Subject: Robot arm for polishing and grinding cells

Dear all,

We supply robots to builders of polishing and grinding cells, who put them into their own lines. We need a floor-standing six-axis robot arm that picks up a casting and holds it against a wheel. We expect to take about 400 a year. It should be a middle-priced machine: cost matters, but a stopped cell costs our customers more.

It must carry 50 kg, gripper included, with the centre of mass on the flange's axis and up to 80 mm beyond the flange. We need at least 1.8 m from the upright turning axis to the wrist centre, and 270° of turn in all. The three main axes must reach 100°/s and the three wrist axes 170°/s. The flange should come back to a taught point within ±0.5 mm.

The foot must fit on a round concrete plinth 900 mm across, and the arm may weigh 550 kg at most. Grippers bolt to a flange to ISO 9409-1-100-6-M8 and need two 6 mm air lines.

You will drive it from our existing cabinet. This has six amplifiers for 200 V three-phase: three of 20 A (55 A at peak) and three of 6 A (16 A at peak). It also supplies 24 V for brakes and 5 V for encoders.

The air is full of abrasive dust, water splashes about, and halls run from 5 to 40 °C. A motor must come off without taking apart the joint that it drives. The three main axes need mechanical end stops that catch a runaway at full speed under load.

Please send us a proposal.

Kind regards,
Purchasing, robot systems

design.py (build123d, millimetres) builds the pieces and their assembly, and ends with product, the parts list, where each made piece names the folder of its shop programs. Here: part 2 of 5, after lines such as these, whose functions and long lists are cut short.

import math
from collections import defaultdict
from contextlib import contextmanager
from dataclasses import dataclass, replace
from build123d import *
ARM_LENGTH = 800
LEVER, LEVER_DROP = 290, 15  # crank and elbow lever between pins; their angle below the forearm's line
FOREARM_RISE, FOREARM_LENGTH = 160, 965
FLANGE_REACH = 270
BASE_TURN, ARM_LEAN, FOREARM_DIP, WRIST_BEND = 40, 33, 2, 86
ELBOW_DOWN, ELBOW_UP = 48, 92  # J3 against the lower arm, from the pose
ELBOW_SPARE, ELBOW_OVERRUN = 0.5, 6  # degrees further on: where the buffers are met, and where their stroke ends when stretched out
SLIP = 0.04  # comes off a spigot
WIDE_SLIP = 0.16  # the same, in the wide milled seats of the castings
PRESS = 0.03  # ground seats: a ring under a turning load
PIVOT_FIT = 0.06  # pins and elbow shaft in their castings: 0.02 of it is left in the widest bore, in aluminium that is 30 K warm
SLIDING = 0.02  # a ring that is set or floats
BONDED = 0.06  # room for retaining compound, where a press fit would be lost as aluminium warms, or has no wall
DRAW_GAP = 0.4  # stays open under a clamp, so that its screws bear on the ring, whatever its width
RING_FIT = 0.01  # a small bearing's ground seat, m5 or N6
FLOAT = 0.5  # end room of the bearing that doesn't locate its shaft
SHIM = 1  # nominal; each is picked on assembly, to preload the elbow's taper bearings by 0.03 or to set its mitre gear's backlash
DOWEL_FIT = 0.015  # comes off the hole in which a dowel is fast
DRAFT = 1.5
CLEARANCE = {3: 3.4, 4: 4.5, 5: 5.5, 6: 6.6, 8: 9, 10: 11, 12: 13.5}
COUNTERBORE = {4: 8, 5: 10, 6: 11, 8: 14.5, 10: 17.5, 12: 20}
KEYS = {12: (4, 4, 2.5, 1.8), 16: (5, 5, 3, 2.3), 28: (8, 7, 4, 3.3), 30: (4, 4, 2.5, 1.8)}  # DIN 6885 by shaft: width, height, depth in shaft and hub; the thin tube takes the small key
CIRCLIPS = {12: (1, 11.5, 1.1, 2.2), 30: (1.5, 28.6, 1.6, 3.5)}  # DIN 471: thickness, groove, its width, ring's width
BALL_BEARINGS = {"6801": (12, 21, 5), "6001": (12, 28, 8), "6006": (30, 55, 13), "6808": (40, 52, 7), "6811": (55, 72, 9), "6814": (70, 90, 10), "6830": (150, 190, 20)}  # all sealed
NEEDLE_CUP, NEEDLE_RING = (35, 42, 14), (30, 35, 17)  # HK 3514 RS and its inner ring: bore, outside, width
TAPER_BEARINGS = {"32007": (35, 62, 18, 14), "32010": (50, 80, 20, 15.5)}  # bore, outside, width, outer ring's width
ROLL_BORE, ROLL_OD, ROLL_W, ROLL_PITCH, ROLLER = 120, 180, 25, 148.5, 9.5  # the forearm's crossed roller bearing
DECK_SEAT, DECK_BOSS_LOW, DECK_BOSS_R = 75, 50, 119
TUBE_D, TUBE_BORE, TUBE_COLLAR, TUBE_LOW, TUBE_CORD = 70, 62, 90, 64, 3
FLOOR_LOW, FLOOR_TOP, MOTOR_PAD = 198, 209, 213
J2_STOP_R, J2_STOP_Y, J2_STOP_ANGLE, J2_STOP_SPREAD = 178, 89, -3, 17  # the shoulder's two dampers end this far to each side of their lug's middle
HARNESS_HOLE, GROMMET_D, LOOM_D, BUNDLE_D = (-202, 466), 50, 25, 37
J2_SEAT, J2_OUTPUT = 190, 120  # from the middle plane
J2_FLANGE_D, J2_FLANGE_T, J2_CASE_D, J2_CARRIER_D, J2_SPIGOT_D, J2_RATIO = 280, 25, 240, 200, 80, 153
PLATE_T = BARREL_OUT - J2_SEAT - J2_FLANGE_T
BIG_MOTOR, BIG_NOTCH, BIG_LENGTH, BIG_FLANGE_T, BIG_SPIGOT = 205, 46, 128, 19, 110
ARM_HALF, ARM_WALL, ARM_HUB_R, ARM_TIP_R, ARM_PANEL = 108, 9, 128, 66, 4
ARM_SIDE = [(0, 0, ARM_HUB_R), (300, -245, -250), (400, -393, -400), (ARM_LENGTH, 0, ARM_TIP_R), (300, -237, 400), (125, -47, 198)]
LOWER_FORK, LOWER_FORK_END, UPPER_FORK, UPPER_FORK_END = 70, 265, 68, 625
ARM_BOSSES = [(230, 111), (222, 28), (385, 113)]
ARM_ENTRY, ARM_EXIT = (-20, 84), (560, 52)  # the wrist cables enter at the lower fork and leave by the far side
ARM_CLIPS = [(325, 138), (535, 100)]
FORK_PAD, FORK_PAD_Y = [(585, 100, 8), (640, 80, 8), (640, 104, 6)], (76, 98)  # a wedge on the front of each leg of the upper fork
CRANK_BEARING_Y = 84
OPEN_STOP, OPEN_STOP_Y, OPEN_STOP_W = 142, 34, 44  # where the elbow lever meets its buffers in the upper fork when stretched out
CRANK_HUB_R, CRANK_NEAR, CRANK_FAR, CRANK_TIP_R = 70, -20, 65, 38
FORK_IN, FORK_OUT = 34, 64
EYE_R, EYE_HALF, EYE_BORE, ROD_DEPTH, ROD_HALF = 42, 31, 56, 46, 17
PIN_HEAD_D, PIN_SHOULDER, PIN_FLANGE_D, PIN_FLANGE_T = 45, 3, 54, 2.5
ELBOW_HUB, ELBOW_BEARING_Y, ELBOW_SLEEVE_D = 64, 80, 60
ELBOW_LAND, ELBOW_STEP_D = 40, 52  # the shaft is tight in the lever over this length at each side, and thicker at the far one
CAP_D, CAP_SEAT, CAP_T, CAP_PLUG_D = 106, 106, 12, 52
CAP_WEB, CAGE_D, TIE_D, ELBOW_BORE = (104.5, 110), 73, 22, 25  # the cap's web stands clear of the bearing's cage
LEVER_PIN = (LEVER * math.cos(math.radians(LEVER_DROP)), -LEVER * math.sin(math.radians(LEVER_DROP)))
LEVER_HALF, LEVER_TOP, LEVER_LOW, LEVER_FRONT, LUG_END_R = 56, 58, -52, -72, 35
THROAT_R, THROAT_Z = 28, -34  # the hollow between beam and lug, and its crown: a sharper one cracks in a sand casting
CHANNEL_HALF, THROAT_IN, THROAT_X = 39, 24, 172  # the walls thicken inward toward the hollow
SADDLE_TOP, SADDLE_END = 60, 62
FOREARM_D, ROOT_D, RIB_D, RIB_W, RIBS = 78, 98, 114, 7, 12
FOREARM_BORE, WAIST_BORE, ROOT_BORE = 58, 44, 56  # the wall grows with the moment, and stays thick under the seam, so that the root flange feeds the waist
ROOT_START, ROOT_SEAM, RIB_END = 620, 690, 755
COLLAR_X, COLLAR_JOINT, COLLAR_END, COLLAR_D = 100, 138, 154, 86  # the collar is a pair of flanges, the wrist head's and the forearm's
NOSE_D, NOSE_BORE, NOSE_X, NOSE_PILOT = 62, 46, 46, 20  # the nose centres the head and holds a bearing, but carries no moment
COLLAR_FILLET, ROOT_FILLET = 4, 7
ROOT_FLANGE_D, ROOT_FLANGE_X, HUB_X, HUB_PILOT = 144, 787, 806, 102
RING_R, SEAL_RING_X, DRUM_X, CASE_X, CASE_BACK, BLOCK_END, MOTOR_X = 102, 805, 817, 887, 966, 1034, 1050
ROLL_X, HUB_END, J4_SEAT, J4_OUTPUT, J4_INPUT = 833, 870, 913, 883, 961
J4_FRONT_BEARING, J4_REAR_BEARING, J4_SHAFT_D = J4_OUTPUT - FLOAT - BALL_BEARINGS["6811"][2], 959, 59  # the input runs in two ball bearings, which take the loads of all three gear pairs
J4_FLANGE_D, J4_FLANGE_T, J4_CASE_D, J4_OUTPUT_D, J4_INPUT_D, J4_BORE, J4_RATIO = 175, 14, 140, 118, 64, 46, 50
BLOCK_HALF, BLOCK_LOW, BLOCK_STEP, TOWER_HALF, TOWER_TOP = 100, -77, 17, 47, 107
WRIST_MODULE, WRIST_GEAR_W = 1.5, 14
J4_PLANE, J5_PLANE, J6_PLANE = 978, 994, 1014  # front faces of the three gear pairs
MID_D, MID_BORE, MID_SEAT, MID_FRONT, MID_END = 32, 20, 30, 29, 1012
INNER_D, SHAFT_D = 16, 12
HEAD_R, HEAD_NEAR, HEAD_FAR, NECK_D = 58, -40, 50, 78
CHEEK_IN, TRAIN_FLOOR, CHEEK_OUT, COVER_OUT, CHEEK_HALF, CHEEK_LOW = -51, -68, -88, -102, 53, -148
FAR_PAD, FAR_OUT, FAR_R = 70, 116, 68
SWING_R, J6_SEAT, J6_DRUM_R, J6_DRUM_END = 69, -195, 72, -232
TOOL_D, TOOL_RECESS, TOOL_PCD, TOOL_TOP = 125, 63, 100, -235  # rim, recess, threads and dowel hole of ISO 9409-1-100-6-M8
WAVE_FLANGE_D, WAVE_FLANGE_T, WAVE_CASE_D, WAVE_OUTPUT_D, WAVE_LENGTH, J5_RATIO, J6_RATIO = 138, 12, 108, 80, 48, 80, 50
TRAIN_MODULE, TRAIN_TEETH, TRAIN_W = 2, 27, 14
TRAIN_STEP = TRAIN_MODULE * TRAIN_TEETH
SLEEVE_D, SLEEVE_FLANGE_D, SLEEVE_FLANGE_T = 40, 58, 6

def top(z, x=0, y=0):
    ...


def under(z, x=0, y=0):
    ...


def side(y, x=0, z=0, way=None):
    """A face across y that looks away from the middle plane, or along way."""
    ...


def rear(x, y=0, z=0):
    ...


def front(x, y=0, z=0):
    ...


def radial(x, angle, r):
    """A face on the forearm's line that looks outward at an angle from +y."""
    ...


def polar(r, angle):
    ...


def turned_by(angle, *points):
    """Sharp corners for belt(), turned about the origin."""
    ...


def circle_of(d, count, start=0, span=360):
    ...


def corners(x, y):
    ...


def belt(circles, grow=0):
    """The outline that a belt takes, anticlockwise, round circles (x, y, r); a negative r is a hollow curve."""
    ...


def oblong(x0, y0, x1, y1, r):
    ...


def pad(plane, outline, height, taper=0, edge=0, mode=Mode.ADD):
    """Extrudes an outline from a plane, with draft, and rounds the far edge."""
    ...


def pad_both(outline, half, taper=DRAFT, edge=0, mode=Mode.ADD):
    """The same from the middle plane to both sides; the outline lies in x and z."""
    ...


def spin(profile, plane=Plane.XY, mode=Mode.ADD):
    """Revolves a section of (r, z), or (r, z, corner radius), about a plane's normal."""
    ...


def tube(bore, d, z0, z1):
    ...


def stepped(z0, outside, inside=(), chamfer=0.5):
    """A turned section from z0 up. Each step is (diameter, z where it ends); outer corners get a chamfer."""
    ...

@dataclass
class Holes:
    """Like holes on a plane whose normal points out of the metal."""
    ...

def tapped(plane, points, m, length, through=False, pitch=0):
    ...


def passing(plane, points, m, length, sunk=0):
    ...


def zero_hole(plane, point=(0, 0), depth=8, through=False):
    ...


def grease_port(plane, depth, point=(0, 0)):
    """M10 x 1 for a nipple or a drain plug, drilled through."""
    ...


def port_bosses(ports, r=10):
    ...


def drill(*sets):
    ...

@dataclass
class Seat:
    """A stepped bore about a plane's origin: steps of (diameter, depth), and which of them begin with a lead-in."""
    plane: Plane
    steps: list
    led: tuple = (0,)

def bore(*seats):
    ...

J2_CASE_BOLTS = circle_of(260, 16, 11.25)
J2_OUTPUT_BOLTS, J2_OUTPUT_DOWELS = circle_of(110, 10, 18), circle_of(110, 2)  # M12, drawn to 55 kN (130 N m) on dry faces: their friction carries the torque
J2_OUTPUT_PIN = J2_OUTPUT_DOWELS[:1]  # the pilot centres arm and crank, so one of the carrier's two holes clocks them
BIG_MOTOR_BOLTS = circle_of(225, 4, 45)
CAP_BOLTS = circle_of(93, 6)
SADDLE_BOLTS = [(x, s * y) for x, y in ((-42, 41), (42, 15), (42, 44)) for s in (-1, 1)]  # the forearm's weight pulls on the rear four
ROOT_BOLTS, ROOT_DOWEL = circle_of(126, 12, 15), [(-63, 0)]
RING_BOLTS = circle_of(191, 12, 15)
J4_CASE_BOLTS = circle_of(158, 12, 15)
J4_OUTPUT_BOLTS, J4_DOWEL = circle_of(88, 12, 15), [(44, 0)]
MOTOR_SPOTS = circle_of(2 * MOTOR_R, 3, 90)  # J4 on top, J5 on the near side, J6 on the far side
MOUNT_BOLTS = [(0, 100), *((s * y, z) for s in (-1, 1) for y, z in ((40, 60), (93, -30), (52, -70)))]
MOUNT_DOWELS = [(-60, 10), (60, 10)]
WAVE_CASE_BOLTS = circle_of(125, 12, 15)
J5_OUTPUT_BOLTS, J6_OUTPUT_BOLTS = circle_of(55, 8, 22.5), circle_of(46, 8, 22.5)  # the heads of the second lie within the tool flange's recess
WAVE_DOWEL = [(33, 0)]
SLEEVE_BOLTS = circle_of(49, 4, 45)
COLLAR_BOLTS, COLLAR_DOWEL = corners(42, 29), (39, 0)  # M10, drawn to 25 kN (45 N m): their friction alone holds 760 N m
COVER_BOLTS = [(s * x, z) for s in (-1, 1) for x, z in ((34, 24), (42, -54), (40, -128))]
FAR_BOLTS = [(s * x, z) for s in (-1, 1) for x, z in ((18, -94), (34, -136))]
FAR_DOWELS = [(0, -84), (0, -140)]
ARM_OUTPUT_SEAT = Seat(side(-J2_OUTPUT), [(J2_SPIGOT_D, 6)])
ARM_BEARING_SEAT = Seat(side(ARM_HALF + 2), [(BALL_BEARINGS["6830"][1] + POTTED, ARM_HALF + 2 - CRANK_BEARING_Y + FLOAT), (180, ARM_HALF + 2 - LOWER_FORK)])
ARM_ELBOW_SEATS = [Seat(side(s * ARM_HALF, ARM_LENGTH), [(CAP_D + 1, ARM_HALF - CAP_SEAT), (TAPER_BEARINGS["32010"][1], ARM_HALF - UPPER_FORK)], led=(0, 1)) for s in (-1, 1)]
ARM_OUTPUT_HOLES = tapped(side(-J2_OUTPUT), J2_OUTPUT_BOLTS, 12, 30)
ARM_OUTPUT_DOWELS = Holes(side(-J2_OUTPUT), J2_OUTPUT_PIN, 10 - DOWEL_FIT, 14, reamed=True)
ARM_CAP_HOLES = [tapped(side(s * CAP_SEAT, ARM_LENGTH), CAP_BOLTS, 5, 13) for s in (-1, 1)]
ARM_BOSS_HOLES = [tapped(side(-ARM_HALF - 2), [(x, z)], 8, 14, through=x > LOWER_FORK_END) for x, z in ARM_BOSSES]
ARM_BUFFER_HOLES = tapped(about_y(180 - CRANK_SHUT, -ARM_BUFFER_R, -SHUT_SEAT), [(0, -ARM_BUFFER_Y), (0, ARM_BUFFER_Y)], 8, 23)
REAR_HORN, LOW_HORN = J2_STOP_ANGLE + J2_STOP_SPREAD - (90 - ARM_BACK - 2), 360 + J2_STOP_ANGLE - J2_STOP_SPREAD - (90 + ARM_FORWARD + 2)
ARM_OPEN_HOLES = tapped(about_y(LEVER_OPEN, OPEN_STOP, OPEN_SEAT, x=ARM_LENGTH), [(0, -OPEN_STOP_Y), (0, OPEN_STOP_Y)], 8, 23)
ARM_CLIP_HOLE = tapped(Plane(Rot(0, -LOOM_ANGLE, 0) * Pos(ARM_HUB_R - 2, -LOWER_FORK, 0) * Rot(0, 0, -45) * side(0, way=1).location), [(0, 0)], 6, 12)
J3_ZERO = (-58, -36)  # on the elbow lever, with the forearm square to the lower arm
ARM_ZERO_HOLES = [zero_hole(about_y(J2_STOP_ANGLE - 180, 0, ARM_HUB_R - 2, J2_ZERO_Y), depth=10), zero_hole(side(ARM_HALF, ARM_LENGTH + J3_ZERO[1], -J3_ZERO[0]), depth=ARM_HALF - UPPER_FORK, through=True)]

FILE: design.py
def arm_casting():
    with BuildSketch() as panel:
        add(belt(ARM_SIDE, -21))
        with Locations((ARM_LENGTH, 0)):
            Circle(ARM_TIP_R + 6, mode=Mode.SUBTRACT)
        with Locations((120, 0)):
            Rectangle(620, 600, mode=Mode.SUBTRACT)
        fillet(panel.vertices().filter_by_position(Axis.X, ARM_LENGTH - 90, ARM_LENGTH), 5)
    with BuildPart() as sunk:  # the panel runs out toward the knee
        pad(Plane.XZ.offset(ARM_HALF - ARM_PANEL), panel.sketch, 10)
        pad(top(-100), belt([(420, -ARM_HALF - 0.4, 0), (520, ARM_PANEL - ARM_HALF, 0), (420, ARM_PANEL - ARM_HALF + 1, 0)]), 400, mode=Mode.SUBTRACT)
        mirror(about=Plane.XZ)
    with BuildPart() as room:
        pad_both(belt(ARM_SIDE, -ARM_WALL), ARM_HALF - ARM_WALL - 3, edge=6)
        pad(top(-100), belt(oblong(LOWER_FORK_END + 10, -120, UPPER_FORK_END - 10, 120, 1)), 400, mode=Mode.INTERSECT)
    with BuildPart() as pockets:  # in the legs' inner faces
        pad_both(belt([(150, 0, 10), (LOWER_FORK_END - 36, 28, 10), (LOWER_FORK_END - 36, 132, 10), (100, 120, 10)]), LOWER_FORK + 18, 3, 5)
    with BuildPart() as arm:
        pad_both(belt(ARM_SIDE), ARM_HALF, edge=10)
        leg, tip = Plane.XZ.offset(-J2_STOP_Y - 16), J2_STOP_R + 18
        pad(leg, belt(turned_by(REAR_HORN, (110, 0), (tip, 0), (tip, 45), (110, 45))), 32)
        pad(leg, belt([(0, 0, ARM_HUB_R - 3), (tip - 14, -14, 12), (tip - 3, -3, 3), (ARM_HUB_R + 19, 22, -22)]).rotate(Axis.Z, LOW_HORN), 32)
        add(pockets.part, mode=Mode.SUBTRACT)
        add(sunk.part, mode=Mode.SUBTRACT)
        add(room.part, mode=Mode.SUBTRACT)
        pad(top(-200), belt(oblong(-200, -LOWER_FORK, LOWER_FORK_END, LOWER_FORK, 16)), 400, mode=Mode.SUBTRACT)
        pad(top(-200), belt(oblong(UPPER_FORK_END, -UPPER_FORK, 900, UPPER_FORK, 25)), 400, mode=Mode.SUBTRACT)
        spin([(0, -14), (13, -14), (9, 0), (0, 0)], ARM_CLIP_HOLE.plane)
        pad(ARM_CLIP_HOLE.plane, belt(oblong(-20, -12, 20, 42, 5)), 12, mode=Mode.SUBTRACT)
        pad(rear(UPPER_FORK_END - 18, 0, 38), belt(oblong(-62, -40, 62, 40, 25)), 36, mode=Mode.SUBTRACT)  # the core's window
        pad(ARM_OPEN_HOLES.plane, belt(oblong(-OPEN_STOP_W / 2, -ARM_HALF + 10, OPEN_STOP_W / 2 + 4, ARM_HALF - 10, 5)), -31, 0, 4)
        spin(tube(0, GROMMET_D, -18, 18), rear(LOWER_FORK_END, *ARM_ENTRY), Mode.SUBTRACT)
        spin([(0, ARM_HALF - 14), (33, ARM_HALF - 14), (31, ARM_HALF), (0, ARM_HALF)], side(0, *ARM_EXIT, 1))
        spin([(0, ARM_HALF - 2), (104, ARM_HALF - 2), (98, J2_OUTPUT), (0, J2_OUTPUT)], side(0, way=-1))
        spin([(0, ARM_HALF - 2), (112, ARM_HALF - 2), (110, ARM_HALF + 2), (0, ARM_HALF + 2)], side(0, way=1))
        spin(tube(0, 172, 0, 130), side(0, way=1), Mode.SUBTRACT)
        spin(tube(0, 72, -120, 120), side(0, ARM_LENGTH, way=1), Mode.SUBTRACT)
        spin(tube(0, GROMMET_D, 0, 120), side(0, *ARM_EXIT, 1), Mode.SUBTRACT)
        for x, z in ARM_BOSSES:
            spin([(0, ARM_HALF - 2), (15, ARM_HALF - 2), (12, ARM_HALF + 2), (0, ARM_HALF + 2)], side(0, x, z, -1))
        for x, z in ARM_CLIPS:
            pad(Plane.XZ.offset(8 - ARM_HALF), belt(oblong(x - 16, z - 10, x + 16, z + 26, 5)), -24, 5, 2)
        for s in (-1, 1):
            pad(Plane.XZ.offset(s * FORK_PAD_Y[0]), belt(FORK_PAD), s * (FORK_PAD_Y[1] - FORK_PAD_Y[0]), 0, 3)
        for place in ARM_BUFFER_HOLES.places():
            spin([(0, -58), (21, -58), (17, 0), (0, 0)], Plane(place))
    return arm.part


def make_lower_arm():
    with BuildPart() as arm:
        add(arm_casting())
        bore(ARM_OUTPUT_SEAT, ARM_BEARING_SEAT, *ARM_ELBOW_SEATS)
        drill(ARM_OUTPUT_HOLES, ARM_OUTPUT_DOWELS, ARM_BUFFER_HOLES, ARM_OPEN_HOLES, ARM_CLIP_HOLE, *ARM_BOSS_HOLES, *ARM_CAP_HOLES, *ARM_ZERO_HOLES)
    return arm.part


# ---- Crank and rear link

def pin_seats(x, z):
    """The two lugs of a fork that holds a link pin."""
    return [Seat(side(s * FORK_OUT, x, z), [(PIN_HEAD_D, FORK_OUT - FORK_IN)]) for s in (-1, 1)]


CRANK_SEAT = Seat(side(CRANK_FAR + 1), [(J2_SPIGOT_D, 6)])
CRANK_HOLES = tapped(side(CRANK_FAR + 1), J2_OUTPUT_BOLTS, 12, 28)
CRANK_DOWELS = Holes(side(CRANK_FAR + 1), J2_OUTPUT_PIN, 10, 14, reamed=True)
CRANK_PIN_SEATS = pin_seats(LEVER, 0)
LINK_SHUT = 90 + ARM_LEAN + FOREARM_DIP - LEVER_DROP - ELBOW_UP - ELBOW_OVERRUN  # the least angle between link and crank


def crank_casting():
    outline = belt([(0, 0, CRANK_HUB_R), (140, -160, -120), (LEVER, 0, CRANK_TIP_R), (140, 160, -120)])
    with BuildPart() as crank:
        pad_both(outline, FORK_OUT - 2, 1, 4)
        for s in (-1, 1):
            spin([(0, FORK_OUT - 4), (31, FORK_OUT - 4), (30, FORK_OUT), (0, FORK_OUT)], side(0, LEVER, 0, s))
        spin([(0, FORK_OUT - 8), (CRANK_HUB_R - 2, FORK_OUT - 8), (CRANK_HUB_R - 2.5, CRANK_FAR + 1), (0, CRANK_FAR + 1)], side(0, way=1))
        pad(top(-100), belt([(-100, -100, 0), (170, -100, 0), (85, CRANK_NEAR - 25, 25), (-100, CRANK_NEAR, 0)]), 200, mode=Mode.SUBTRACT)  # room for the harness
        pad_both(belt([(LEVER, 0, EYE_R + 6), (400, 120, 0), (30, 120, 0), (95, 58, 20)]), FORK_IN, 0, mode=Mode.SUBTRACT)
        slot = Pos(LEVER, 0) * Rot(0, 0, -LINK_SHUT) * belt(oblong(-400, -ROD_DEPTH / 2 - 3, -90, 120, 0))
        for width, r in ((-ROD_HALF - 5, 13), (FORK_IN, 22)):  # for the link, with the arm stretched out and its buffers squeezed
            pad(Plane.XZ, slot, width, 0, r, Mode.SUBTRACT)
        pad_both(belt(oblong(LEVER - 58, -80, 400, 0, 0)), FORK_IN, 0, mode=Mode.SUBTRACT)
        spin([(0, -70), (51, -70), (50, 24, 8), (36, 26), (36, 70), (0, 70)], side(0, way=1), Mode.SUBTRACT)
        pad(Plane.XZ.offset(-FORK_OUT), belt([(108, 0, 26), (226, 0, 24)]), 18, 3, 5, Mode.SUBTRACT)
        spin(tube(0, PIN_HEAD_D - 8, -70, 70), side(0, LEVER, way=1), Mode.SUBTRACT)
    return crank.part


def make_crank():
    with BuildPart() as crank:
        add(crank_casting())
        bore(CRANK_SEAT, *CRANK_PIN_SEATS)
        drill(CRANK_HOLES, CRANK_DOWELS)
    return crank.part


LINK_SEATS = [Seat(side(s * EYE_HALF, x), [(TAPER_BEARINGS["32007"][1], EYE_HALF - PIN_SHOULDER), (EYE_BORE, EYE_HALF + 1)]) for s in (-1, 1) for x in (0, ARM_LENGTH)]


def link_casting():
    neck = ROD_DEPTH / 2 + 70
    rod = belt([(0, 0, EYE_R - 4), (62, -neck, -70), (ARM_LENGTH - 62, -neck, -70), (ARM_LENGTH, 0, EYE_R - 4), (ARM_LENGTH - 62, neck, -70), (62, neck, -70)])
    with BuildPart() as link:
        pad_both(rod, ROD_HALF, 3, 9)
        pad_both(belt(oblong(ARM_LENGTH / 2 - 30, -ROD_DEPTH / 2 - 4, ARM_LENGTH / 2 + 30, 0, 8)), 7, 5)
        for x in (0, ARM_LENGTH):
            spin([(24, -EYE_HALF), (EYE_R - 1, -EYE_HALF), (EYE_R, 0), (EYE_R - 1, EYE_HALF), (24, EYE_HALF)], side(0, x, way=1))
            spin(tube(0, 49, -40, 40), side(0, x, way=1), Mode.SUBTRACT)
    return link.part


def make_rear_link():
    with BuildPart() as link:
        add(link_casting())
        bore(*LINK_SEATS)
    return link.part


# ---- Elbow lever

LEVER_SHAFT_SEATS = [Seat(side(-ELBOW_HUB), [(TAPER_BEARINGS["32010"][0], ELBOW_LAND + 1)]), Seat(side(ELBOW_HUB), [(ELBOW_STEP_D, 2 * ELBOW_HUB - ELBOW_LAND)])]
LEVER_PIN_SEATS = pin_seats(*LEVER_PIN)
LEVER_SADDLE_HOLES = replace(passing(under(-54), SADDLE_BOLTS, 12, SADDLE_TOP + 54), sink=(25, 80))  # on hardened washers, drawn to 50 kN (110 N m)
LEVER_DOWEL_HOLES = Holes(top(SADDLE_TOP), [(0, -30), (0, 30)], 10 - DOWEL_FIT, 14, reamed=True)
LEVER_ZERO_HOLE = zero_hole(side(ELBOW_HUB - 3, *J3_ZERO))


def lever_casting():
    """In the fastest lift the link pulls with 28 kN."""
    x, z = LEVER_PIN
    end = x + LUG_END_R
    throat = (x - LUG_END_R - THROAT_R, THROAT_Z - THROAT_R, -THROAT_R)
    beam = belt([(0, LEVER_LOW + 6, 6), (168, LEVER_LOW + 20, 20), throat, (x, z, LUG_END_R), (end - 30, LEVER_TOP - 30, 30), (0, LEVER_TOP - 6, 6)])
    hub = belt([(LEVER_FRONT + 20, -34, 20), (SADDLE_END - 20, -34, 20), (SADDLE_END, SADDLE_TOP, 0), (LEVER_FRONT, SADDLE_TOP, 0)])
    lug = belt([(x, z, LUG_END_R - 1), (end - 11, 16, 10), (x - LUG_END_R + 11, 16, 10)])
    with BuildPart() as channel:
        pad_both(belt([(SADDLE_END + 12, LEVER_LOW + 20, 8), (end - 10, LEVER_LOW + 12, 0), (end - 34, LEVER_TOP - 36, 24), (SADDLE_END + 20, LEVER_TOP - 28, 16)]), LEVER_HALF, 0)
        half = [(SADDLE_END + 20, CHANNEL_HALF - 15, 15), (THROAT_X - 56, CHANNEL_HALF - 40, 40), (THROAT_X, THROAT_IN + 40, -40), (400, THROAT_IN, 0)]
        pad(top(-150), belt([*((u, -v, r) for u, v, r in half), *half[::-1]]), 250, mode=Mode.INTERSECT)
    with BuildPart() as lever:
        pad_both(beam, LEVER_HALF, 0, 3)
        pad_both(hub, ELBOW_HUB - 3, 0)
        for s in (-1, 1):
            pad(Plane.XZ.offset(s * (LEVER_HALF - 4)), lug, s * (FORK_OUT - LEVER_HALF + 2), 5, 3)
            spin([(0, ELBOW_HUB - 5), (37, ELBOW_HUB - 5), (35, ELBOW_HUB), (0, ELBOW_HUB)], side(0, way=s))
            spin([(0, FORK_OUT - 4), (29, FORK_OUT - 4), (28, FORK_OUT), (0, FORK_OUT)], side(0, x, z, s))
        add(channel.part, mode=Mode.SUBTRACT)
        pad_both(belt([(x, z, EYE_R + 5), (x, -200, EYE_R + 5), (400, z, EYE_R + 5)]), FORK_IN, 0, 6, Mode.SUBTRACT)
        pad(top(0), belt(oblong(OPEN_STOP + OPEN_STOP_W / 2, -THROAT_IN, x, THROAT_IN, THROAT_IN - 2)), -100, mode=Mode.SUBTRACT)  # ahead of it the floor meets the buffers
        spin(tube(0, 42, -70, 70), side(0, way=1), Mode.SUBTRACT)
        spin(tube(0, PIN_HEAD_D - 8, -70, 70), side(0, x, z, 1), Mode.SUBTRACT)
    return lever.part


def make_elbow_lever():
    with BuildPart() as lever:
        add(lever_casting())
        bore(*LEVER_SHAFT_SEATS, *LEVER_PIN_SEATS)
        drill(LEVER_SADDLE_HOLES, LEVER_DOWEL_HOLES, LEVER_ZERO_HOLE)
    return lever.part


# ---- Gear case behind the forearm

CASE_FOOT = SADDLE_TOP - FOREARM_RISE
CASE_FLOOR, CASE_SHOULDER = J4_SEAT + 42, J4_REAR_BEARING + BALL_BEARINGS["6814"][2]
CASE_SEAT = Seat(front(CASE_X), [(d, x - CASE_X) for d, x in ((J4_FLANGE_D + 1, J4_SEAT), (J4_CASE_D, CASE_FLOOR), (BALL_BEARINGS["6814"][1] + BONDED, CASE_SHOULDER), (85, J4_PLANE - 4))], led=(0, 1, 2))
CASE_RING_HOLES = tapped(front(CASE_X), RING_BOLTS, 6, 20)
CASE_REDUCER_HOLES = tapped(front(J4_SEAT), J4_CASE_BOLTS, 6, 14)
CASE_MOUNT_HOLES = tapped(rear(BLOCK_END), MOUNT_BOLTS, 6, 14)

CASE_MOUNT_DOWELS = Holes(rear(BLOCK_END), MOUNT_DOWELS, 6 - DOWEL_FIT, 10, reamed=True)
CASE_FOOT_HOLES = tapped(under(CASE_FOOT, FOREARM_LENGTH), SADDLE_BOLTS, 12, 26.5)
CASE_FOOT_DOWELS = Holes(under(CASE_FOOT, FOREARM_LENGTH), LEVER_DOWEL_HOLES.points, 10, 14, reamed=True)
CASE_CLIP_HOLE = tapped(side(BLOCK_HALF, 1018, -6), [(0, 0)], 6, 12)
CASE_GREASE = [grease_port(side(BLOCK_HALF), 44, (988, 58)), grease_port(side(TOWER_HALF), 17, (1000, -60))]
ROLL_GREASE = [grease_port(radial(900, a, RING_R + 2), 18) for a in (210, 330)]  # inlet and drain of the roller bearing's room
AIR_X, AIR_BOLTS = 970, [(-52, 0), (52, 0)]
CASE_AIR_HOLES = tapped(top(TOWER_TOP + 8, AIR_X), AIR_BOLTS, 6, 11)


def block_outline():
    return belt([(-BLOCK_HALF + 6, BLOCK_LOW + 6, 6), (BLOCK_HALF - 6, BLOCK_LOW + 6, 6), (BLOCK_HALF - 6, BLOCK_STEP - 6, 6), (TOWER_HALF + 6, BLOCK_STEP + 6, -6),
                 (TOWER_HALF - 6, TOWER_TOP - 6, 6), (-TOWER_HALF + 6, TOWER_TOP - 6, 6), (-TOWER_HALF - 6, BLOCK_STEP + 6, -6), (-BLOCK_HALF + 6, BLOCK_STEP - 6, 6)])


def case_casting():
    with BuildPart() as case:
        spin([(0, CASE_X), (RING_R, CASE_X), (RING_R - 2, CASE_BACK, 5), (0, CASE_BACK)], rear(0))
        pad(rear(BLOCK_END), block_outline(), CASE_BACK - 14 - BLOCK_END)
        pad(rear(CASE_BACK), belt(oblong(-TOWER_HALF + 3, 60, TOWER_HALF - 3, TOWER_TOP - 1, 6)), CASE_X + 6 - CASE_BACK, 0, 3)
        pad(top(CASE_FOOT), belt(oblong(FOREARM_LENGTH + LEVER_FRONT, -ELBOW_HUB + 3, FOREARM_LENGTH + SADDLE_END, ELBOW_HUB - 3, 4)), 34)
        pad(top(CASE_FOOT), belt(oblong(CASE_X - 10, -100, BLOCK_END, 100, 4)), -10, mode=Mode.SUBTRACT)
        for x, y in AIR_BOLTS:
            spin([(0, TOWER_TOP - 4), (11, TOWER_TOP - 4), (10, TOWER_TOP + 8), (0, TOWER_TOP + 8)], top(0, AIR_X + x, y))
        port_bosses(ROLL_GREASE, 9)
        for x in (968, 980, 992, 1004):  # cooling ribs
            pad(Plane.XZ.offset(BLOCK_HALF - 1), belt([(x, BLOCK_LOW + 14, 4), (x, BLOCK_STEP - 14, 4)]), 4, 15)
        spin([(0, CASE_X - 1), (84, CASE_X - 1), (84, J4_SEAT - 4), (66, J4_SEAT - 4), (66, CASE_FLOOR - 3), (39, CASE_FLOOR - 3), (39, J4_PLANE - 5), (44, J4_PLANE - 5), (44, BLOCK_END + 1), (0, BLOCK_END + 1)], rear(0), Mode.SUBTRACT)
        for y, z in MOTOR_SPOTS:
            spin([(0, J4_PLANE - 5), (33, J4_PLANE - 5, 4), (33, BLOCK_END + 1), (0, BLOCK_END + 1)], rear(0, y, z), Mode.SUBTRACT)
    return case.part


def make_gear_case():
    with BuildPart() as case:
        add(case_casting())
        bore(CASE_SEAT)
        drill(CASE_RING_HOLES, CASE_REDUCER_HOLES, CASE_MOUNT_HOLES, CASE_MOUNT_DOWELS, CASE_FOOT_HOLES, CASE_FOOT_DOWELS, CASE_AIR_HOLES, CASE_CLIP_HOLE, *CASE_GREASE, *ROLL_GREASE)
    return case.part


# ---- Forearm

FOREARM_SEAT = Seat(front(NOSE_X), [(BALL_BEARINGS["6006"][1] + BONDED, BALL_BEARINGS["6006"][2]), (NOSE_BORE + 3, BALL_BEARINGS["6006"][2] + 2)])
FOREARM_FLANGE_HOLES = passing(rear(HUB_X), ROOT_BOLTS, 8, HUB_X - ROOT_FLANGE_X)
FOREARM_DOWEL_HOLE = Holes(rear(HUB_X), ROOT_DOWEL, 6, 9, reamed=True)
FOREARM_ZERO_HOLE = zero_hole(radial((ROOT_FLANGE_X + HUB_X) / 2, 0, ROOT_FLANGE_D / 2))
FOREARM_COLLAR_HOLES = passing(rear(COLLAR_END), COLLAR_BOLTS, 10, COLLAR_END - COLLAR_JOINT)
FOREARM_COLLAR_DOWEL = Holes(front(COLLAR_JOINT, *COLLAR_DOWEL), [(0, 0)], 8, 11, reamed=True)
NOSE = [(NOSE_D / 2 - 1, NOSE_X), (NOSE_D / 2 - 0.3, NOSE_X + 0.7), (NOSE_D / 2 - 0.3, COLLAR_JOINT - NOSE_PILOT - 1), ((NOSE_D - SLIP) / 2, COLLAR_JOINT - NOSE_PILOT), ((NOSE_D - SLIP) / 2, COLLAR_JOINT)]


def collar_outline():
    """Round above and below, with an ear for each screw."""
    y, z = COLLAR_BOLTS[0]
    half = [(y, -z, 10), (y + 25, 0, -20), (y, z, 10), (0, 0, COLLAR_D / 2)]
    return belt([*half, *((-u, -v, r) for u, v, r in half)])


def forearm_casting(stock=0):
    """In the fastest lift it is bent by 750 N m at the collar and 2200 at the root."""
    nose = [(NOSE_D / 2 + stock, NOSE_X - stock), (NOSE_D / 2 + stock, COLLAR_JOINT)] if stock else NOSE
    outside = [*nose, (COLLAR_D / 2 + 1, COLLAR_JOINT), (COLLAR_D / 2 + 1, COLLAR_END + stock), (FOREARM_D / 2, COLLAR_END + stock, COLLAR_FILLET),
               (FOREARM_D / 2, ROOT_START - 25, 200), (ROOT_D / 2 - 2, ROOT_START + 60, 200), (ROOT_D / 2, RIB_END), (ROOT_D / 2, ROOT_FLANGE_X - stock, ROOT_FILLET),
               (ROOT_FLANGE_D / 2 + stock, ROOT_FLANGE_X - stock), (ROOT_FLANGE_D / 2 + stock, HUB_X + stock), ((HUB_PILOT - SLIP) / 2 + stock, HUB_X + stock), ((HUB_PILOT - SLIP) / 2 + stock, HUB_X + 4 + stock)]
    inside = [(ROOT_BORE / 2, HUB_X + 4 + stock), (ROOT_BORE / 2, ROOT_SEAM), (WAIST_BORE / 2, ROOT_START + 10), (WAIST_BORE / 2, ROOT_START - 50), (FOREARM_BORE / 2, ROOT_START / 2),
              (FOREARM_BORE / 2, COLLAR_END + 50), (NOSE_BORE / 2, COLLAR_END + 15), (NOSE_BORE / 2, NOSE_X - stock)]
    with BuildSketch(Plane.XZ) as rib:
        with BuildLine():
            ThreePointArc((ROOT_START - 4, FOREARM_D / 2 - 1), (ROOT_START + 85, RIB_D / 2), (RIB_END + 12, ROOT_D / 2 - 2))
            Polyline((RIB_END + 12, ROOT_D / 2 - 2), (ROOT_START + 60, 42), (ROOT_START - 4, FOREARM_D / 2 - 1))
        make_face()
    with BuildPart() as blade:
        extrude(rib.sketch, amount=RIB_W / 2, both=True)
    with BuildPart() as forearm:
        spin(outside + inside, rear(0))
        pad(rear(COLLAR_JOINT - stock), collar_outline() - Face(Wire.make_circle(NOSE_D / 2 - 2)), COLLAR_END - COLLAR_JOINT + 2 * stock)
        with Locations(rear(ROOT_SEAM)):
            Torus(ROOT_D / 2 + 2, 5, mode=Mode.SUBTRACT)
        with Locations(*[Rot(360 * k / RIBS, 0, 0) for k in range(RIBS)]):
            add(blade.part)
    return forearm.part


def make_forearm():
    with BuildPart() as forearm:
        add(forearm_casting())
        bore(FOREARM_SEAT)
        drill(FOREARM_FLANGE_HOLES, FOREARM_DOWEL_HOLE, FOREARM_ZERO_HOLE, FOREARM_COLLAR_HOLES, FOREARM_COLLAR_DOWEL)
    return forearm.part


# ---- Wrist castings

SOCKET_END = 64  # beyond it the neck is cored wider than the nose
HEAD_SOCKET = Seat(rear(COLLAR_JOINT), [(NOSE_D, COLLAR_JOINT - SOCKET_END)])
HEAD_REDUCER_SEAT = Seat(side(HEAD_FAR), [(WAVE_CASE_D, 7)])
HEAD_SLEEVE_SEAT = Seat(side(HEAD_NEAR), [(SLEEVE_D, 12)])
HEAD_REDUCER_HOLES = tapped(side(HEAD_FAR), WAVE_CASE_BOLTS, 6, 12)
HEAD_SLEEVE_HOLES = tapped(side(HEAD_NEAR), SLEEVE_BOLTS, 4, 12, through=True)
HEAD_COLLAR_HOLES = tapped(rear(COLLAR_JOINT), COLLAR_BOLTS, 10, 27)
HEAD_COLLAR_DOWEL = Holes(rear(COLLAR_JOINT), [COLLAR_DOWEL], 8 - DOWEL_FIT, 12, reamed=True)
HEAD_GREASE = [grease_port(face(-HEAD_R - 1), 14) for face in (front, under)]  # inlet and drain
SWING_GREASE = [grease_port(Plane((*polar(SWING_R + 2, a), -168), z_dir=(*polar(1, a), 0)), 26) for a in (180, 45)]  # inlet and drain
TRAIN_GREASE = [grease_port(front(-CHEEK_HALF - 1, (CHEEK_OUT + TRAIN_FLOOR) / 2, z), 24) for z in (-20, -95)]  # inlet and drain
HEAD_ZERO_HOLE = zero_hole(front(-WAVE_FLANGE_D / 2, HEAD_FAR - 8))  # with the wrist bent square


def head_casting():
    neck = NECK_D / 2
    with BuildPart() as head:
        spin([(0, HEAD_NEAR), (32, HEAD_NEAR), (34, HEAD_NEAR + 2), (HEAD_R, HEAD_NEAR + 2, 8), (HEAD_R, HEAD_FAR - 22, 4), (WAVE_FLANGE_D / 2, HEAD_FAR - 17, 2), (WAVE_FLANGE_D / 2, HEAD_FAR), (0, HEAD_FAR)], side(0, way=1))
        spin([(0, 34), (neck - 3, 34), (neck + 8, 39, 6), (neck, 72, 80), (neck, COLLAR_X - 10, 20), (COLLAR_D / 2 - 1, COLLAR_X + 2), (0, COLLAR_X + 2)], rear(0))  # the neck flares into the drum
        pad(rear(COLLAR_JOINT), collar_outline(), COLLAR_X - COLLAR_JOINT, 0, 3)
        port_bosses(HEAD_GREASE)
        spin([(0, HEAD_NEAR - 1), (16, HEAD_NEAR - 1), (16, HEAD_NEAR + 12), (46, HEAD_NEAR + 12, 10), (46, HEAD_FAR + 1), (0, HEAD_FAR + 1)], side(0, way=1), Mode.SUBTRACT)
        spin(stepped(24, [(NOSE_D + 1.6, SOCKET_END), (NOSE_D - 7, COLLAR_JOINT + 1)], chamfer=0), rear(0), Mode.SUBTRACT)
    return head.part


def make_wrist_head():
    with BuildPart() as head:
        add(head_casting())
        bore(HEAD_SOCKET, HEAD_REDUCER_SEAT, HEAD_SLEEVE_SEAT)
        drill(HEAD_REDUCER_HOLES, HEAD_SLEEVE_HOLES, HEAD_ZERO_HOLE, HEAD_COLLAR_HOLES, HEAD_COLLAR_DOWEL, *HEAD_GREASE)
    return head.part


LOWER_SHAFT_Z = -2 * TRAIN_STEP
CHEEK_OUTLINE = [(0, 0, CHEEK_HALF), (-CHEEK_HALF + 22, CHEEK_LOW + 22, 22), (CHEEK_HALF - 22, CHEEK_LOW + 22, 22)]
TRAIN_ROOM_R = 32
SWING_BEARING_SEAT = Seat(side(TRAIN_FLOOR), [(BALL_BEARINGS["6808"][1] + BONDED, 8), (BALL_BEARINGS["6808"][1], CHEEK_IN - TRAIN_FLOOR)])  # bearing, then seal
SWING_SLEEVE_SEAT = Seat(side(TRAIN_FLOOR, 0, LOWER_SHAFT_Z), [(SLEEVE_FLANGE_D + 1, HEAD_NEAR - TRAIN_FLOOR), (SLEEVE_D, -12 - TRAIN_FLOOR)], led=(0, 1))
SWING_REDUCER_SEAT = Seat(under(J6_SEAT), [(WAVE_CASE_D, 7)])
SWING_SLEEVE_HOLES = tapped(side(HEAD_NEAR, 0, LOWER_SHAFT_Z), SLEEVE_BOLTS, 4, 12)
SWING_IDLER_HOLE = Holes(side(TRAIN_FLOOR), [(0, -TRAIN_STEP)], SHAFT_D, CHEEK_IN - TRAIN_FLOOR, reamed=True, through=True)
SWING_COVER_HOLES = tapped(side(CHEEK_OUT), COVER_BOLTS, 5, 12)
SWING_FAR_HOLES = tapped(side(FAR_PAD), [(x, -z) for x, z in FAR_BOLTS], 8, 18)
SWING_FAR_DOWELS = Holes(side(FAR_PAD), [(x, -z) for x, z in FAR_DOWELS], 8 - DOWEL_FIT, 12, reamed=True)
SWING_REDUCER_HOLES = tapped(under(J6_SEAT), WAVE_CASE_BOLTS, 6, 14)


def swing_casting():
    bridge = belt([(0, LOWER_SHAFT_Z, 35), (-46, -146, 8), (46, -146, 8)])
    with BuildPart() as swing:
        spin([(0, J6_SEAT), (SWING_R, J6_SEAT), (SWING_R - 1, -140, 14), (36, -112), (0, -112)])
        port_bosses(SWING_GREASE)
        pad(Plane.XZ.offset(-FAR_PAD), bridge, FAR_PAD - CHEEK_IN + 2)
        pad(Plane.XZ.offset(-CHEEK_OUT), belt(CHEEK_OUTLINE), CHEEK_OUT - CHEEK_IN, DRAFT, 3)
        port_bosses(TRAIN_GREASE, 7.5)
        pad(Plane.XZ.offset(-CHEEK_OUT), belt([(0, 0, TRAIN_ROOM_R), (0, LOWER_SHAFT_Z, TRAIN_ROOM_R)]), CHEEK_OUT - TRAIN_FLOOR, mode=Mode.SUBTRACT)
        spin([(0, J6_SEAT), (50, J6_SEAT), (50, -160, 8), (24, -140), (24, -84, 10), (0, -84)], mode=Mode.SUBTRACT)
        spin(tube(0, 44, 45, 90), side(0, way=-1), Mode.SUBTRACT)
        spin(tube(0, 32, 0, 90), side(0, 0, LOWER_SHAFT_Z, -1), Mode.SUBTRACT)
    return swing.part


def make_swing_housing():
    with BuildPart() as swing:
        add(swing_casting())
        bore(SWING_BEARING_SEAT, SWING_SLEEVE_SEAT, SWING_REDUCER_SEAT)
        drill(SWING_SLEEVE_HOLES, SWING_IDLER_HOLE, SWING_COVER_HOLES, SWING_FAR_HOLES, SWING_FAR_DOWELS, SWING_REDUCER_HOLES, *SWING_GREASE, *TRAIN_GREASE)
    return swing.part


J5_OUTPUT = HEAD_FAR + WAVE_LENGTH
FAR_SEAT = Seat(side(FAR_PAD, way=-1), [(WAVE_CASE_D + 4, J5_OUTPUT - 2.5 - FAR_PAD), (WAVE_OUTPUT_D, J5_OUTPUT - FAR_PAD)], led=(0, 1))
FAR_OUTPUT_HOLES = passing(side(FAR_OUT), J5_OUTPUT_BOLTS, 10, FAR_OUT - J5_OUTPUT, sunk=10)
FAR_LEG_HOLES = passing(side(FAR_PAD + 26), SWING_FAR_HOLES.points, 8, 26, sunk=9)
FAR_LEG_DOWELS = Holes(side(FAR_PAD, way=-1), FAR_DOWELS, 8, 12, reamed=True)
FAR_OUTPUT_DOWEL = Holes(side(J5_OUTPUT, way=-1), WAVE_DOWEL, 6 - DOWEL_FIT, 7.5, reamed=True)
FAR_ZERO_HOLE = zero_hole(front(0.5 - FAR_R, FAR_PAD + 14))


def far_cheek_casting():
    with BuildPart() as cheek:
        spin([(0, FAR_PAD), (FAR_R, FAR_PAD), (FAR_R - 1.5, FAR_OUT, 10), (0, FAR_OUT)], side(0, way=1))
        pad(Plane.XZ.offset(-FAR_PAD), belt([(0, 0, FAR_R - 8), (-78, -88, -44), (-32, -135, 17), (32, -135, 17), (78, -88, -44)]), -26, 3, 4)
        spin([(0, FAR_PAD), (WAVE_CASE_D / 2 - 1, FAR_PAD), (WAVE_CASE_D / 2 - 2, J5_OUTPUT - 5.5), (0, J5_OUTPUT - 5.5)], side(0, way=1), Mode.SUBTRACT)
    return cheek.part


def make_far_cheek():
    with BuildPart() as cheek:
        add(far_cheek_casting())
        bore(FAR_SEAT)
        drill(FAR_OUTPUT_HOLES, FAR_LEG_HOLES, FAR_LEG_DOWELS, FAR_OUTPUT_DOWEL, FAR_ZERO_HOLE)
    return cheek.part


COVER_HOLES = passing(side(COVER_OUT), COVER_BOLTS, 5, CHEEK_OUT - COVER_OUT, sunk=6)


def cover_casting():
    with BuildPart() as cover:
        pad(Plane.XZ.offset(-CHEEK_OUT), belt(CHEEK_OUTLINE), CHEEK_OUT - COVER_OUT, 5, 4)
        pad(Plane.XZ.offset(-CHEEK_OUT), belt([(0, 0, TRAIN_ROOM_R), (0, LOWER_SHAFT_Z, TRAIN_ROOM_R)]), 7, 5, 3, Mode.SUBTRACT)
    return cover.part


def make_train_cover():
    with BuildPart() as cover:
        add(cover_casting())
        drill(COVER_HOLES)
    return cover.part


# ---- Turned pieces: each section runs along its own z

def keyway(shaft, z0, z1):
    """Through a hub, toward +x."""
    width, _, _, depth = KEYS[shaft]
    pad(top(z0), belt([(x + shaft / 4 + depth / 2, y, 0) for x, y in corners(shaft / 4 + depth / 2, width / 2)]), z1 - z0, mode=Mode.SUBTRACT)


@dataclass
class KeySeat:
    """A closed keyway in a shaft, toward +x."""
    shaft: float
    middle: float
    length: float

    def floor(self):
        return Plane((self.shaft / 2 - KEYS[self.shaft][2], 0, self.middle), x_dir=(0, 0, 1), z_dir=(1, 0, 0))

    def outline(self):
        r = KEYS[self.shaft][0] / 2
        return belt([(r - self.length / 2, 0, r), (self.length / 2 - r, 0, r)])


def key_seats(*seats):
    for seat in seats:
        pad(seat.floor(), seat.outline(), 10, mode=Mode.SUBTRACT)


def clip_groove(shaft, z):
    return tube(CIRCLIPS[shaft][1], shaft + 2, z, z + CIRCLIPS[shaft][2])


def cord_groove(d, z, cord):
    """For an O-ring in a spigot of diameter d."""
    return tube(d - 1.6 * cord, d + 2, z - 0.68 * cord, z + 0.68 * cord)


def ring_groove(d, z, cord):
    spin(cord_groove(d, z, cord), mode=Mode.SUBTRACT)


def turned(section, *holes):
    with BuildPart() as piece:
        spin(section)
        if holes:
            drill(*holes)
    return piece.part


COLLAR_TOP = DECK_SEAT - 5 - 0.8 * TUBE_CORD  # the reducer's spigot squeezes an O-ring onto the collar, which seals the tube and holds it
CABLE_TUBE = stepped(TUBE_LOW, [(TUBE_COLLAR - 0.1, COLLAR_TOP), (TUBE_D, MOTOR_PAD - 0.5)], [(TUBE_BORE, MOTOR_PAD - 0.5)], 1)


def make_cable_tube():
    return turned(CABLE_TUBE)


PLATE_RECESS = 8.5
MOTOR_PLATE = stepped(0, [(J2_FLANGE_D, PLATE_T)], [(J2_CASE_D, PLATE_RECESS), (BIG_SPIGOT, PLATE_T)], 1)
PLATE_CASE_HOLES = passing(top(PLATE_T), J2_CASE_BOLTS, 10, PLATE_T, sunk=12)
PLATE_MOTOR_HOLES = tapped(top(PLATE_T), BIG_MOTOR_BOLTS, 12, PLATE_T - PLATE_RECESS, through=True)
PLATE_GREASE = tapped(top(PLATE_T), [(0, 111)], 10, PLATE_T - PLATE_RECESS, through=True, pitch=1)


def make_motor_plate():
    return turned(MOTOR_PLATE, PLATE_CASE_HOLES, PLATE_MOTOR_HOLES, PLATE_GREASE)


CRANK_SLEEVE = stepped(CRANK_FAR - 4, [(J2_SPIGOT_D - SLIP, CRANK_FAR + 1), (2 * CRANK_HUB_R - 4, CRANK_BEARING_Y - 2), (BALL_BEARINGS["6830"][0] + PRESS, CRANK_BEARING_Y + BALL_BEARINGS["6830"][2]), (160, J2_OUTPUT)],
                       [(68, J2_OUTPUT - 6), (J2_SPIGOT_D, J2_OUTPUT)], 1)
CRANK_SLEEVE_HOLES = passing(top(J2_OUTPUT), J2_OUTPUT_BOLTS, 12, J2_OUTPUT - CRANK_FAR - 1)
CRANK_SLEEVE_DOWELS = Holes(top(J2_OUTPUT), J2_OUTPUT_PIN, 10 - DOWEL_FIT, CRANK_SLEEVE_HOLES.depth, reamed=True, through=True)


def make_crank_sleeve():
    return turned(CRANK_SLEEVE, CRANK_SLEEVE_HOLES, CRANK_SLEEVE_DOWELS)


ELBOW_END = ELBOW_BEARING_Y + TAPER_BEARINGS["32010"][2]
ELBOW_SEAT = TAPER_BEARINGS["32010"][0]
# The shaft goes in chilled, and stops with its collar on the lever's far face. Collar and sleeve carry the seals, and the bearings' preload shuts the lever in between them
ELBOW_SHAFT = stepped(1 - ELBOW_END, [(ELBOW_SEAT - SLIDING, -ELBOW_HUB), (ELBOW_SEAT + PIVOT_FIT, ELBOW_HUB - ELBOW_LAND), (ELBOW_STEP_D + PIVOT_FIT, ELBOW_HUB), (ELBOW_SLEEVE_D, ELBOW_BEARING_Y),
                                      (ELBOW_SEAT - SLIDING, ELBOW_END - 1)], [(ELBOW_BORE, ELBOW_END - 1)], 1)
SEAL_SLEEVE = stepped(ELBOW_HUB, [(ELBOW_SLEEVE_D, ELBOW_BEARING_Y)], [(ELBOW_SEAT + SLIP, ELBOW_BEARING_Y)])
# A rod through the hollow shaft ties the two caps together, so the fork's legs don't carry the bearings' preload; a shim at its end sets it
ELBOW_CAP = stepped(ELBOW_END, [(TAPER_BEARINGS["32010"][1] - SLIP, CAP_SEAT), (CAP_D, CAP_SEAT + CAP_T)], [(CAGE_D, CAP_WEB[0]), (CLEARANCE[10], CAP_WEB[1]), (CAP_PLUG_D, CAP_SEAT + CAP_T)], 0.8)
CAP_HOLES = passing(top(CAP_SEAT + CAP_T), CAP_BOLTS, 5, CAP_T, sunk=5.5)
TIE_END = CAP_WEB[0] - SHIM
TIE_ROD = stepped(-CAP_WEB[0], [(TIE_D, TIE_END), (14.9, TIE_END + 0.7)])
TIE_HOLES = [tapped(top(TIE_END + 0.7), [(0, 0)], 10, 22), tapped(under(-CAP_WEB[0]), [(0, 0)], 10, 22)]


def make_elbow_shaft():
    return turned(ELBOW_SHAFT)


def make_seal_sleeve():
    return turned(SEAL_SLEEVE)


def make_elbow_cap():
    return turned(ELBOW_CAP, CAP_HOLES)


def make_tie_rod():
    return turned(TIE_ROD, *TIE_HOLES)


CONE_BACK, PIN_END = PIN_SHOULDER + TAPER_BEARINGS["32007"][2], 43
# The pin stops with its flange on one lug, which places the link. The screw draws the cup against the cones, and its flange, just clear of
# the other lug, keeps the pin from walking back. The spacer is ground to its pair of bearings on the bench, for 0.03 of preload.
# These bearings and the elbow's are packed with grease for life before their seals and caps go on
PIN_OUT = FORK_OUT + PIN_FLANGE_T
LINK_PIN = stepped(-PIN_OUT, [(PIN_FLANGE_D, -FORK_OUT), (PIN_HEAD_D + PIVOT_FIT, -CONE_BACK), (TAPER_BEARINGS["32007"][0] - SLIDING, PIN_END)], chamfer=1)
PIN_HOLE = tapped(top(PIN_END), [(0, 0)], 10, 25)
CUP_SCREW_HOLE = passing(top(PIN_OUT), [(0, 0)], 10, PIN_OUT - PIN_END, sunk=13)
PIN_CUP = stepped(CONE_BACK, [(PIN_HEAD_D + PIVOT_FIT, FORK_OUT + DRAW_GAP), (PIN_FLANGE_D, PIN_OUT)],
                  [(TAPER_BEARINGS["32007"][0] + SLIP, PIN_END + 1), (CLEARANCE[10], PIN_OUT - CUP_SCREW_HOLE.sink[1]), (COUNTERBORE[10], PIN_OUT)])
SPACER_HALF = PIN_SHOULDER + 0.5
CONE_SPACER = stepped(-SPACER_HALF, [(41, -2), (EYE_BORE - 0.6, 2), (41, SPACER_HALF)], [(TAPER_BEARINGS["32007"][0] + 0.2, SPACER_HALF)], 0.4)  # its rim keeps it in line until the pin is in


def make_link_pin():
    return turned(LINK_PIN, PIN_HOLE)


def make_pin_cup():
    return turned(PIN_CUP)


def make_cone_spacer():
    return turned(CONE_SPACER)


# The crossed roller bearing alone carries the forearm. The seal ring clamps its outer ring in the drum, and the hub clamp its inner ring:
# neither touches anything else, so all twelve screws of each bear on the ring. The drum is set true to the reducer before they are drawn up
ROLL_BACK, HUB_D, SEAL_X, ROLL_O_RING = ROLL_X + ROLL_W, 150, SEAL_RING_X + 0.5, DRUM_X + 8
BEARING_DRUM = stepped(DRUM_X, [(2 * RING_R, CASE_X), (J4_FLANGE_D + 1 - WIDE_SLIP, CASE_X + 4)], [(ROLL_OD + SLIDING, ROLL_BACK), (164, CASE_X + 4)], 1)
DRUM_HOLES = passing(under(DRUM_X), RING_BOLTS, 6, CASE_X - DRUM_X)
SEAL_RING = stepped(SEAL_RING_X, [(2 * RING_R - 1, DRUM_X - DRAW_GAP), (ROLL_OD - SLIP, ROLL_X)], [(170, SEAL_X + 8), (164, ROLL_X)])
SEAL_RING_HOLES = passing(under(SEAL_RING_X), RING_BOLTS, 6, DRUM_X - SEAL_RING_X)
SEAL_RING_ZERO_HOLE = zero_hole(rear(RING_R - 0.5, 0, (SEAL_RING_X + DRUM_X) / 2))
HUB_FLOOR, HUB_TAIL = HUB_END - 12, 116
FOREARM_HUB = stepped(HUB_X, [(HUB_D, ROLL_X - 2), (134, ROLL_X), (ROLL_BORE + RING_FIT, ROLL_BACK - 1), (HUB_TAIL - SLIP, HUB_END)], [(HUB_PILOT, HUB_FLOOR), (J4_BORE, HUB_END)], 0.8)
HUB_ROOT_HOLES = tapped(under(HUB_X), ROOT_BOLTS, 8, 19)
HUB_OUTPUT_HOLES = passing(top(HUB_END), J4_OUTPUT_BOLTS, 6, HUB_END - HUB_FLOOR)
HUB_DOWEL_HOLES = [Holes(under(HUB_X), ROOT_DOWEL, 6 - DOWEL_FIT, 9, reamed=True), Holes(top(HUB_END), J4_DOWEL, 6 - DOWEL_FIT, HUB_END - HUB_FLOOR, reamed=True, through=True)]
HUB_CLAMP = stepped(ROLL_BACK, [(134, J4_OUTPUT + 3)], [(HUB_TAIL, HUB_END + DRAW_GAP), (68, J4_FRONT_BEARING - FLOAT), (BALL_BEARINGS["6811"][1] + SLIDING, J4_OUTPUT), (J4_OUTPUT_D, J4_OUTPUT + 3)], 0.8)
HUB_CLAMP_HOLES = [passing(top(J4_OUTPUT), J4_OUTPUT_BOLTS, 6, J4_OUTPUT - HUB_END), Holes(top(J4_OUTPUT), J4_DOWEL, 6, J4_OUTPUT - HUB_END, reamed=True, through=True)]


def make_bearing_drum():
    return turned(BEARING_DRUM, DRUM_HOLES)


def make_seal_ring():
    with BuildPart() as ring:
        spin(SEAL_RING)
        ring_groove(ROLL_OD, ROLL_O_RING, 2)
        drill(SEAL_RING_HOLES, SEAL_RING_ZERO_HOLE)
    return ring.part


def make_forearm_hub():
    return turned(FOREARM_HUB, HUB_ROOT_HOLES, HUB_OUTPUT_HOLES, *HUB_DOWEL_HOLES)


def make_hub_clamp():
    return turned(HUB_CLAMP, *HUB_CLAMP_HOLES)


MITRE_BACK = MID_FRONT  # the face behind a small mitre gear's shim, from the apex
J5_BACK, J6_BACK = J5_PLANE + WRIST_GEAR_W, J6_PLANE + WRIST_GEAR_W
MID_REAR_BEARING = J5_PLANE - 2 - NEEDLE_RING[2]  # both its rings turn under the load, so both are pressed, and it floats on its needles; its seal, toward the wrist, shuts the gear room
NEEDLE_FLOAT = (NEEDLE_RING[2] - NEEDLE_CUP[2]) / 2
MIDDLE_TUBE = stepped(MID_FRONT, [(MID_SEAT + RING_FIT, NOSE_X + BALL_BEARINGS["6006"][2]), (MID_D, MID_REAR_BEARING), (MID_SEAT + RING_FIT, MID_END)],
                      [(21 + BONDED, MID_FRONT + 5), (MID_BORE, MID_END - 5 - FLOAT), (21 + SLIP, MID_END)], 0.4)
MID_KEYS = [KeySeat(MID_SEAT, NOSE_X - SHIM - 7, 12), KeySeat(MID_SEAT, J5_PLANE + 6, 12)]
INNER_SHAFT = stepped(12, [(SHAFT_D + RING_FIT, MID_FRONT + 5), (INNER_D, MID_END - 5), (SHAFT_D + RING_FIT, J6_BACK + 3)])
INNER_KEYS = [KeySeat(SHAFT_D, 21, 12), KeySeat(SHAFT_D, J6_PLANE + 6, 12)]
STEADY_X = 520  # an oil-filled bearing, bonded in the tube through a cross hole, halves the inner shaft's span: it would whirl at 8100 rpm, and runs at 2500
STEADY_BUSH = stepped(STEADY_X - 10, [(MID_BORE - 0.1, STEADY_X + 10)], [(INNER_D + SLIP, STEADY_X + 10)])
STEADY_HOLE = Holes(rear(MID_D / 2, 0, STEADY_X), [(0, 0)], 3, (MID_D - MID_BORE) / 2 + 0.5, through=True)
TRAIN_X = 2 - TRAIN_FLOOR  # front faces of the train's teeth, from the wrist's middle
CROSS_SHAFT = stepped(12, [(SHAFT_D + RING_FIT, MITRE_BACK + 8), (INNER_D, -TRAIN_FLOOR - 8), (SHAFT_D + RING_FIT, TRAIN_X + TRAIN_W + 3)])
CROSS_KEYS = [INNER_KEYS[0], KeySeat(SHAFT_D, TRAIN_X + 6, 12)]
BEARING_SLEEVE = stepped(MITRE_BACK, [(SLEEVE_D - SLIP, -HEAD_NEAR), (SLEEVE_FLANGE_D, SLEEVE_FLANGE_T - HEAD_NEAR), (SLEEVE_D, -TRAIN_FLOOR)], [(28, MITRE_BACK + 8), (25, -TRAIN_FLOOR - 8), (28, -TRAIN_FLOOR)])
SLEEVE_HOLES = passing(top(SLEEVE_FLANGE_T - HEAD_NEAR), SLEEVE_BOLTS, 4, SLEEVE_FLANGE_T)
IDLER_BEARING = TRAIN_X + 3
IDLER_FIT = 0.04  # u6, through the cheek's whole wall: the pin stays tight in warm aluminium under the idler's reversing load

IDLER_PIN = stepped(-CHEEK_IN, [(SHAFT_D + IDLER_FIT, -TRAIN_FLOOR), (INNER_D, IDLER_BEARING), (SHAFT_D, IDLER_BEARING + 11)])


def make_middle_tube():
    with BuildPart() as shaft:
        spin(MIDDLE_TUBE)
        spin(clip_groove(MID_SEAT, J5_BACK), mode=Mode.SUBTRACT)
        key_seats(*MID_KEYS)
        drill(STEADY_HOLE)
    return shaft.part


def make_inner_shaft():
    with BuildPart() as shaft:
        spin(INNER_SHAFT)
        spin(clip_groove(SHAFT_D, J6_BACK), mode=Mode.SUBTRACT)
        key_seats(*INNER_KEYS)
    return shaft.part


def make_steady_bush():
    return turned(STEADY_BUSH)


def make_cross_shaft():
    with BuildPart() as shaft:
        spin(CROSS_SHAFT)
        spin(clip_groove(SHAFT_D, TRAIN_X + TRAIN_W), mode=Mode.SUBTRACT)
        key_seats(*CROSS_KEYS)
    return shaft.part


def make_bearing_sleeve():
    return turned(BEARING_SLEEVE, SLEEVE_HOLES)


def make_idler_pin():
    with BuildPart() as pin:
        spin(IDLER_PIN)
        spin(clip_groove(SHAFT_D, IDLER_BEARING + 8), mode=Mode.SUBTRACT)
    return pin.part


J6_OUTPUT = J6_SEAT - WAVE_LENGTH
FLANGE_DRUM = stepped(J6_DRUM_END, [(2 * J6_DRUM_R, J6_SEAT - 0.5)], [(WAVE_CASE_D + 0.4, J6_SEAT - WAVE_FLANGE_T), (WAVE_FLANGE_D + 0.1, J6_SEAT - 0.5)], 1)
FLANGE_DRUM_HOLES = passing(under(J6_DRUM_END), WAVE_CASE_BOLTS, 6, J6_SEAT - WAVE_FLANGE_T - J6_DRUM_END, sunk=8)
TOOL_FLANGE = stepped(-FLANGE_REACH, [(TOOL_D, TOOL_TOP)], [(TOOL_RECESS, 8 - FLANGE_REACH), (22, J6_OUTPUT), (WAVE_OUTPUT_D, J6_OUTPUT + 3), (WAVE_CASE_D + 2, TOOL_TOP)], 0.8)
TOOL_OUTPUT_HOLES = passing(under(8 - FLANGE_REACH), J6_OUTPUT_BOLTS, 8, J6_OUTPUT + FLANGE_REACH - 8, sunk=9)
TOOL_HOLES = tapped(under(-FLANGE_REACH), circle_of(TOOL_PCD, 6, 30), 8, 15)
TOOL_DOWEL = Holes(under(-FLANGE_REACH), [(TOOL_PCD / 2, 0)], 8, 10, reamed=True)
TOOL_OUTPUT_DOWEL = Holes(top(J6_OUTPUT), WAVE_DOWEL, 6 - DOWEL_FIT, 7.5, reamed=True)
DRUM_ZERO_HOLE, TOOL_ZERO_HOLE = zero_hole(front(-J6_DRUM_R, 0, J6_DRUM_END + 10)), zero_hole(front(-TOOL_D / 2, 0, TOOL_TOP - 16))


def make_flange_drum():
    return turned(FLANGE_DRUM, FLANGE_DRUM_HOLES, DRUM_ZERO_HOLE)


def make_tool_flange():
    return turned(TOOL_FLANGE, TOOL_OUTPUT_HOLES, TOOL_HOLES, TOOL_DOWEL, TOOL_OUTPUT_DOWEL, TOOL_ZERO_HOLE)


# ---- Gears: 20 degree involutes, a tooth and the keyway toward +x

BACKLASH = 0.02  # of the module, off each tooth; all meshes of the wrist together leave about 2 minutes of play at the flange
PINION_BACKLASH = 0.1  # the wrist motors' pinions are cut thinner, since their centres are set through mount, dowels and gear case
IDLER_BACKLASH = 0.08  # so is the idler: the train's centres are fixed, and its wheels grow in the quench
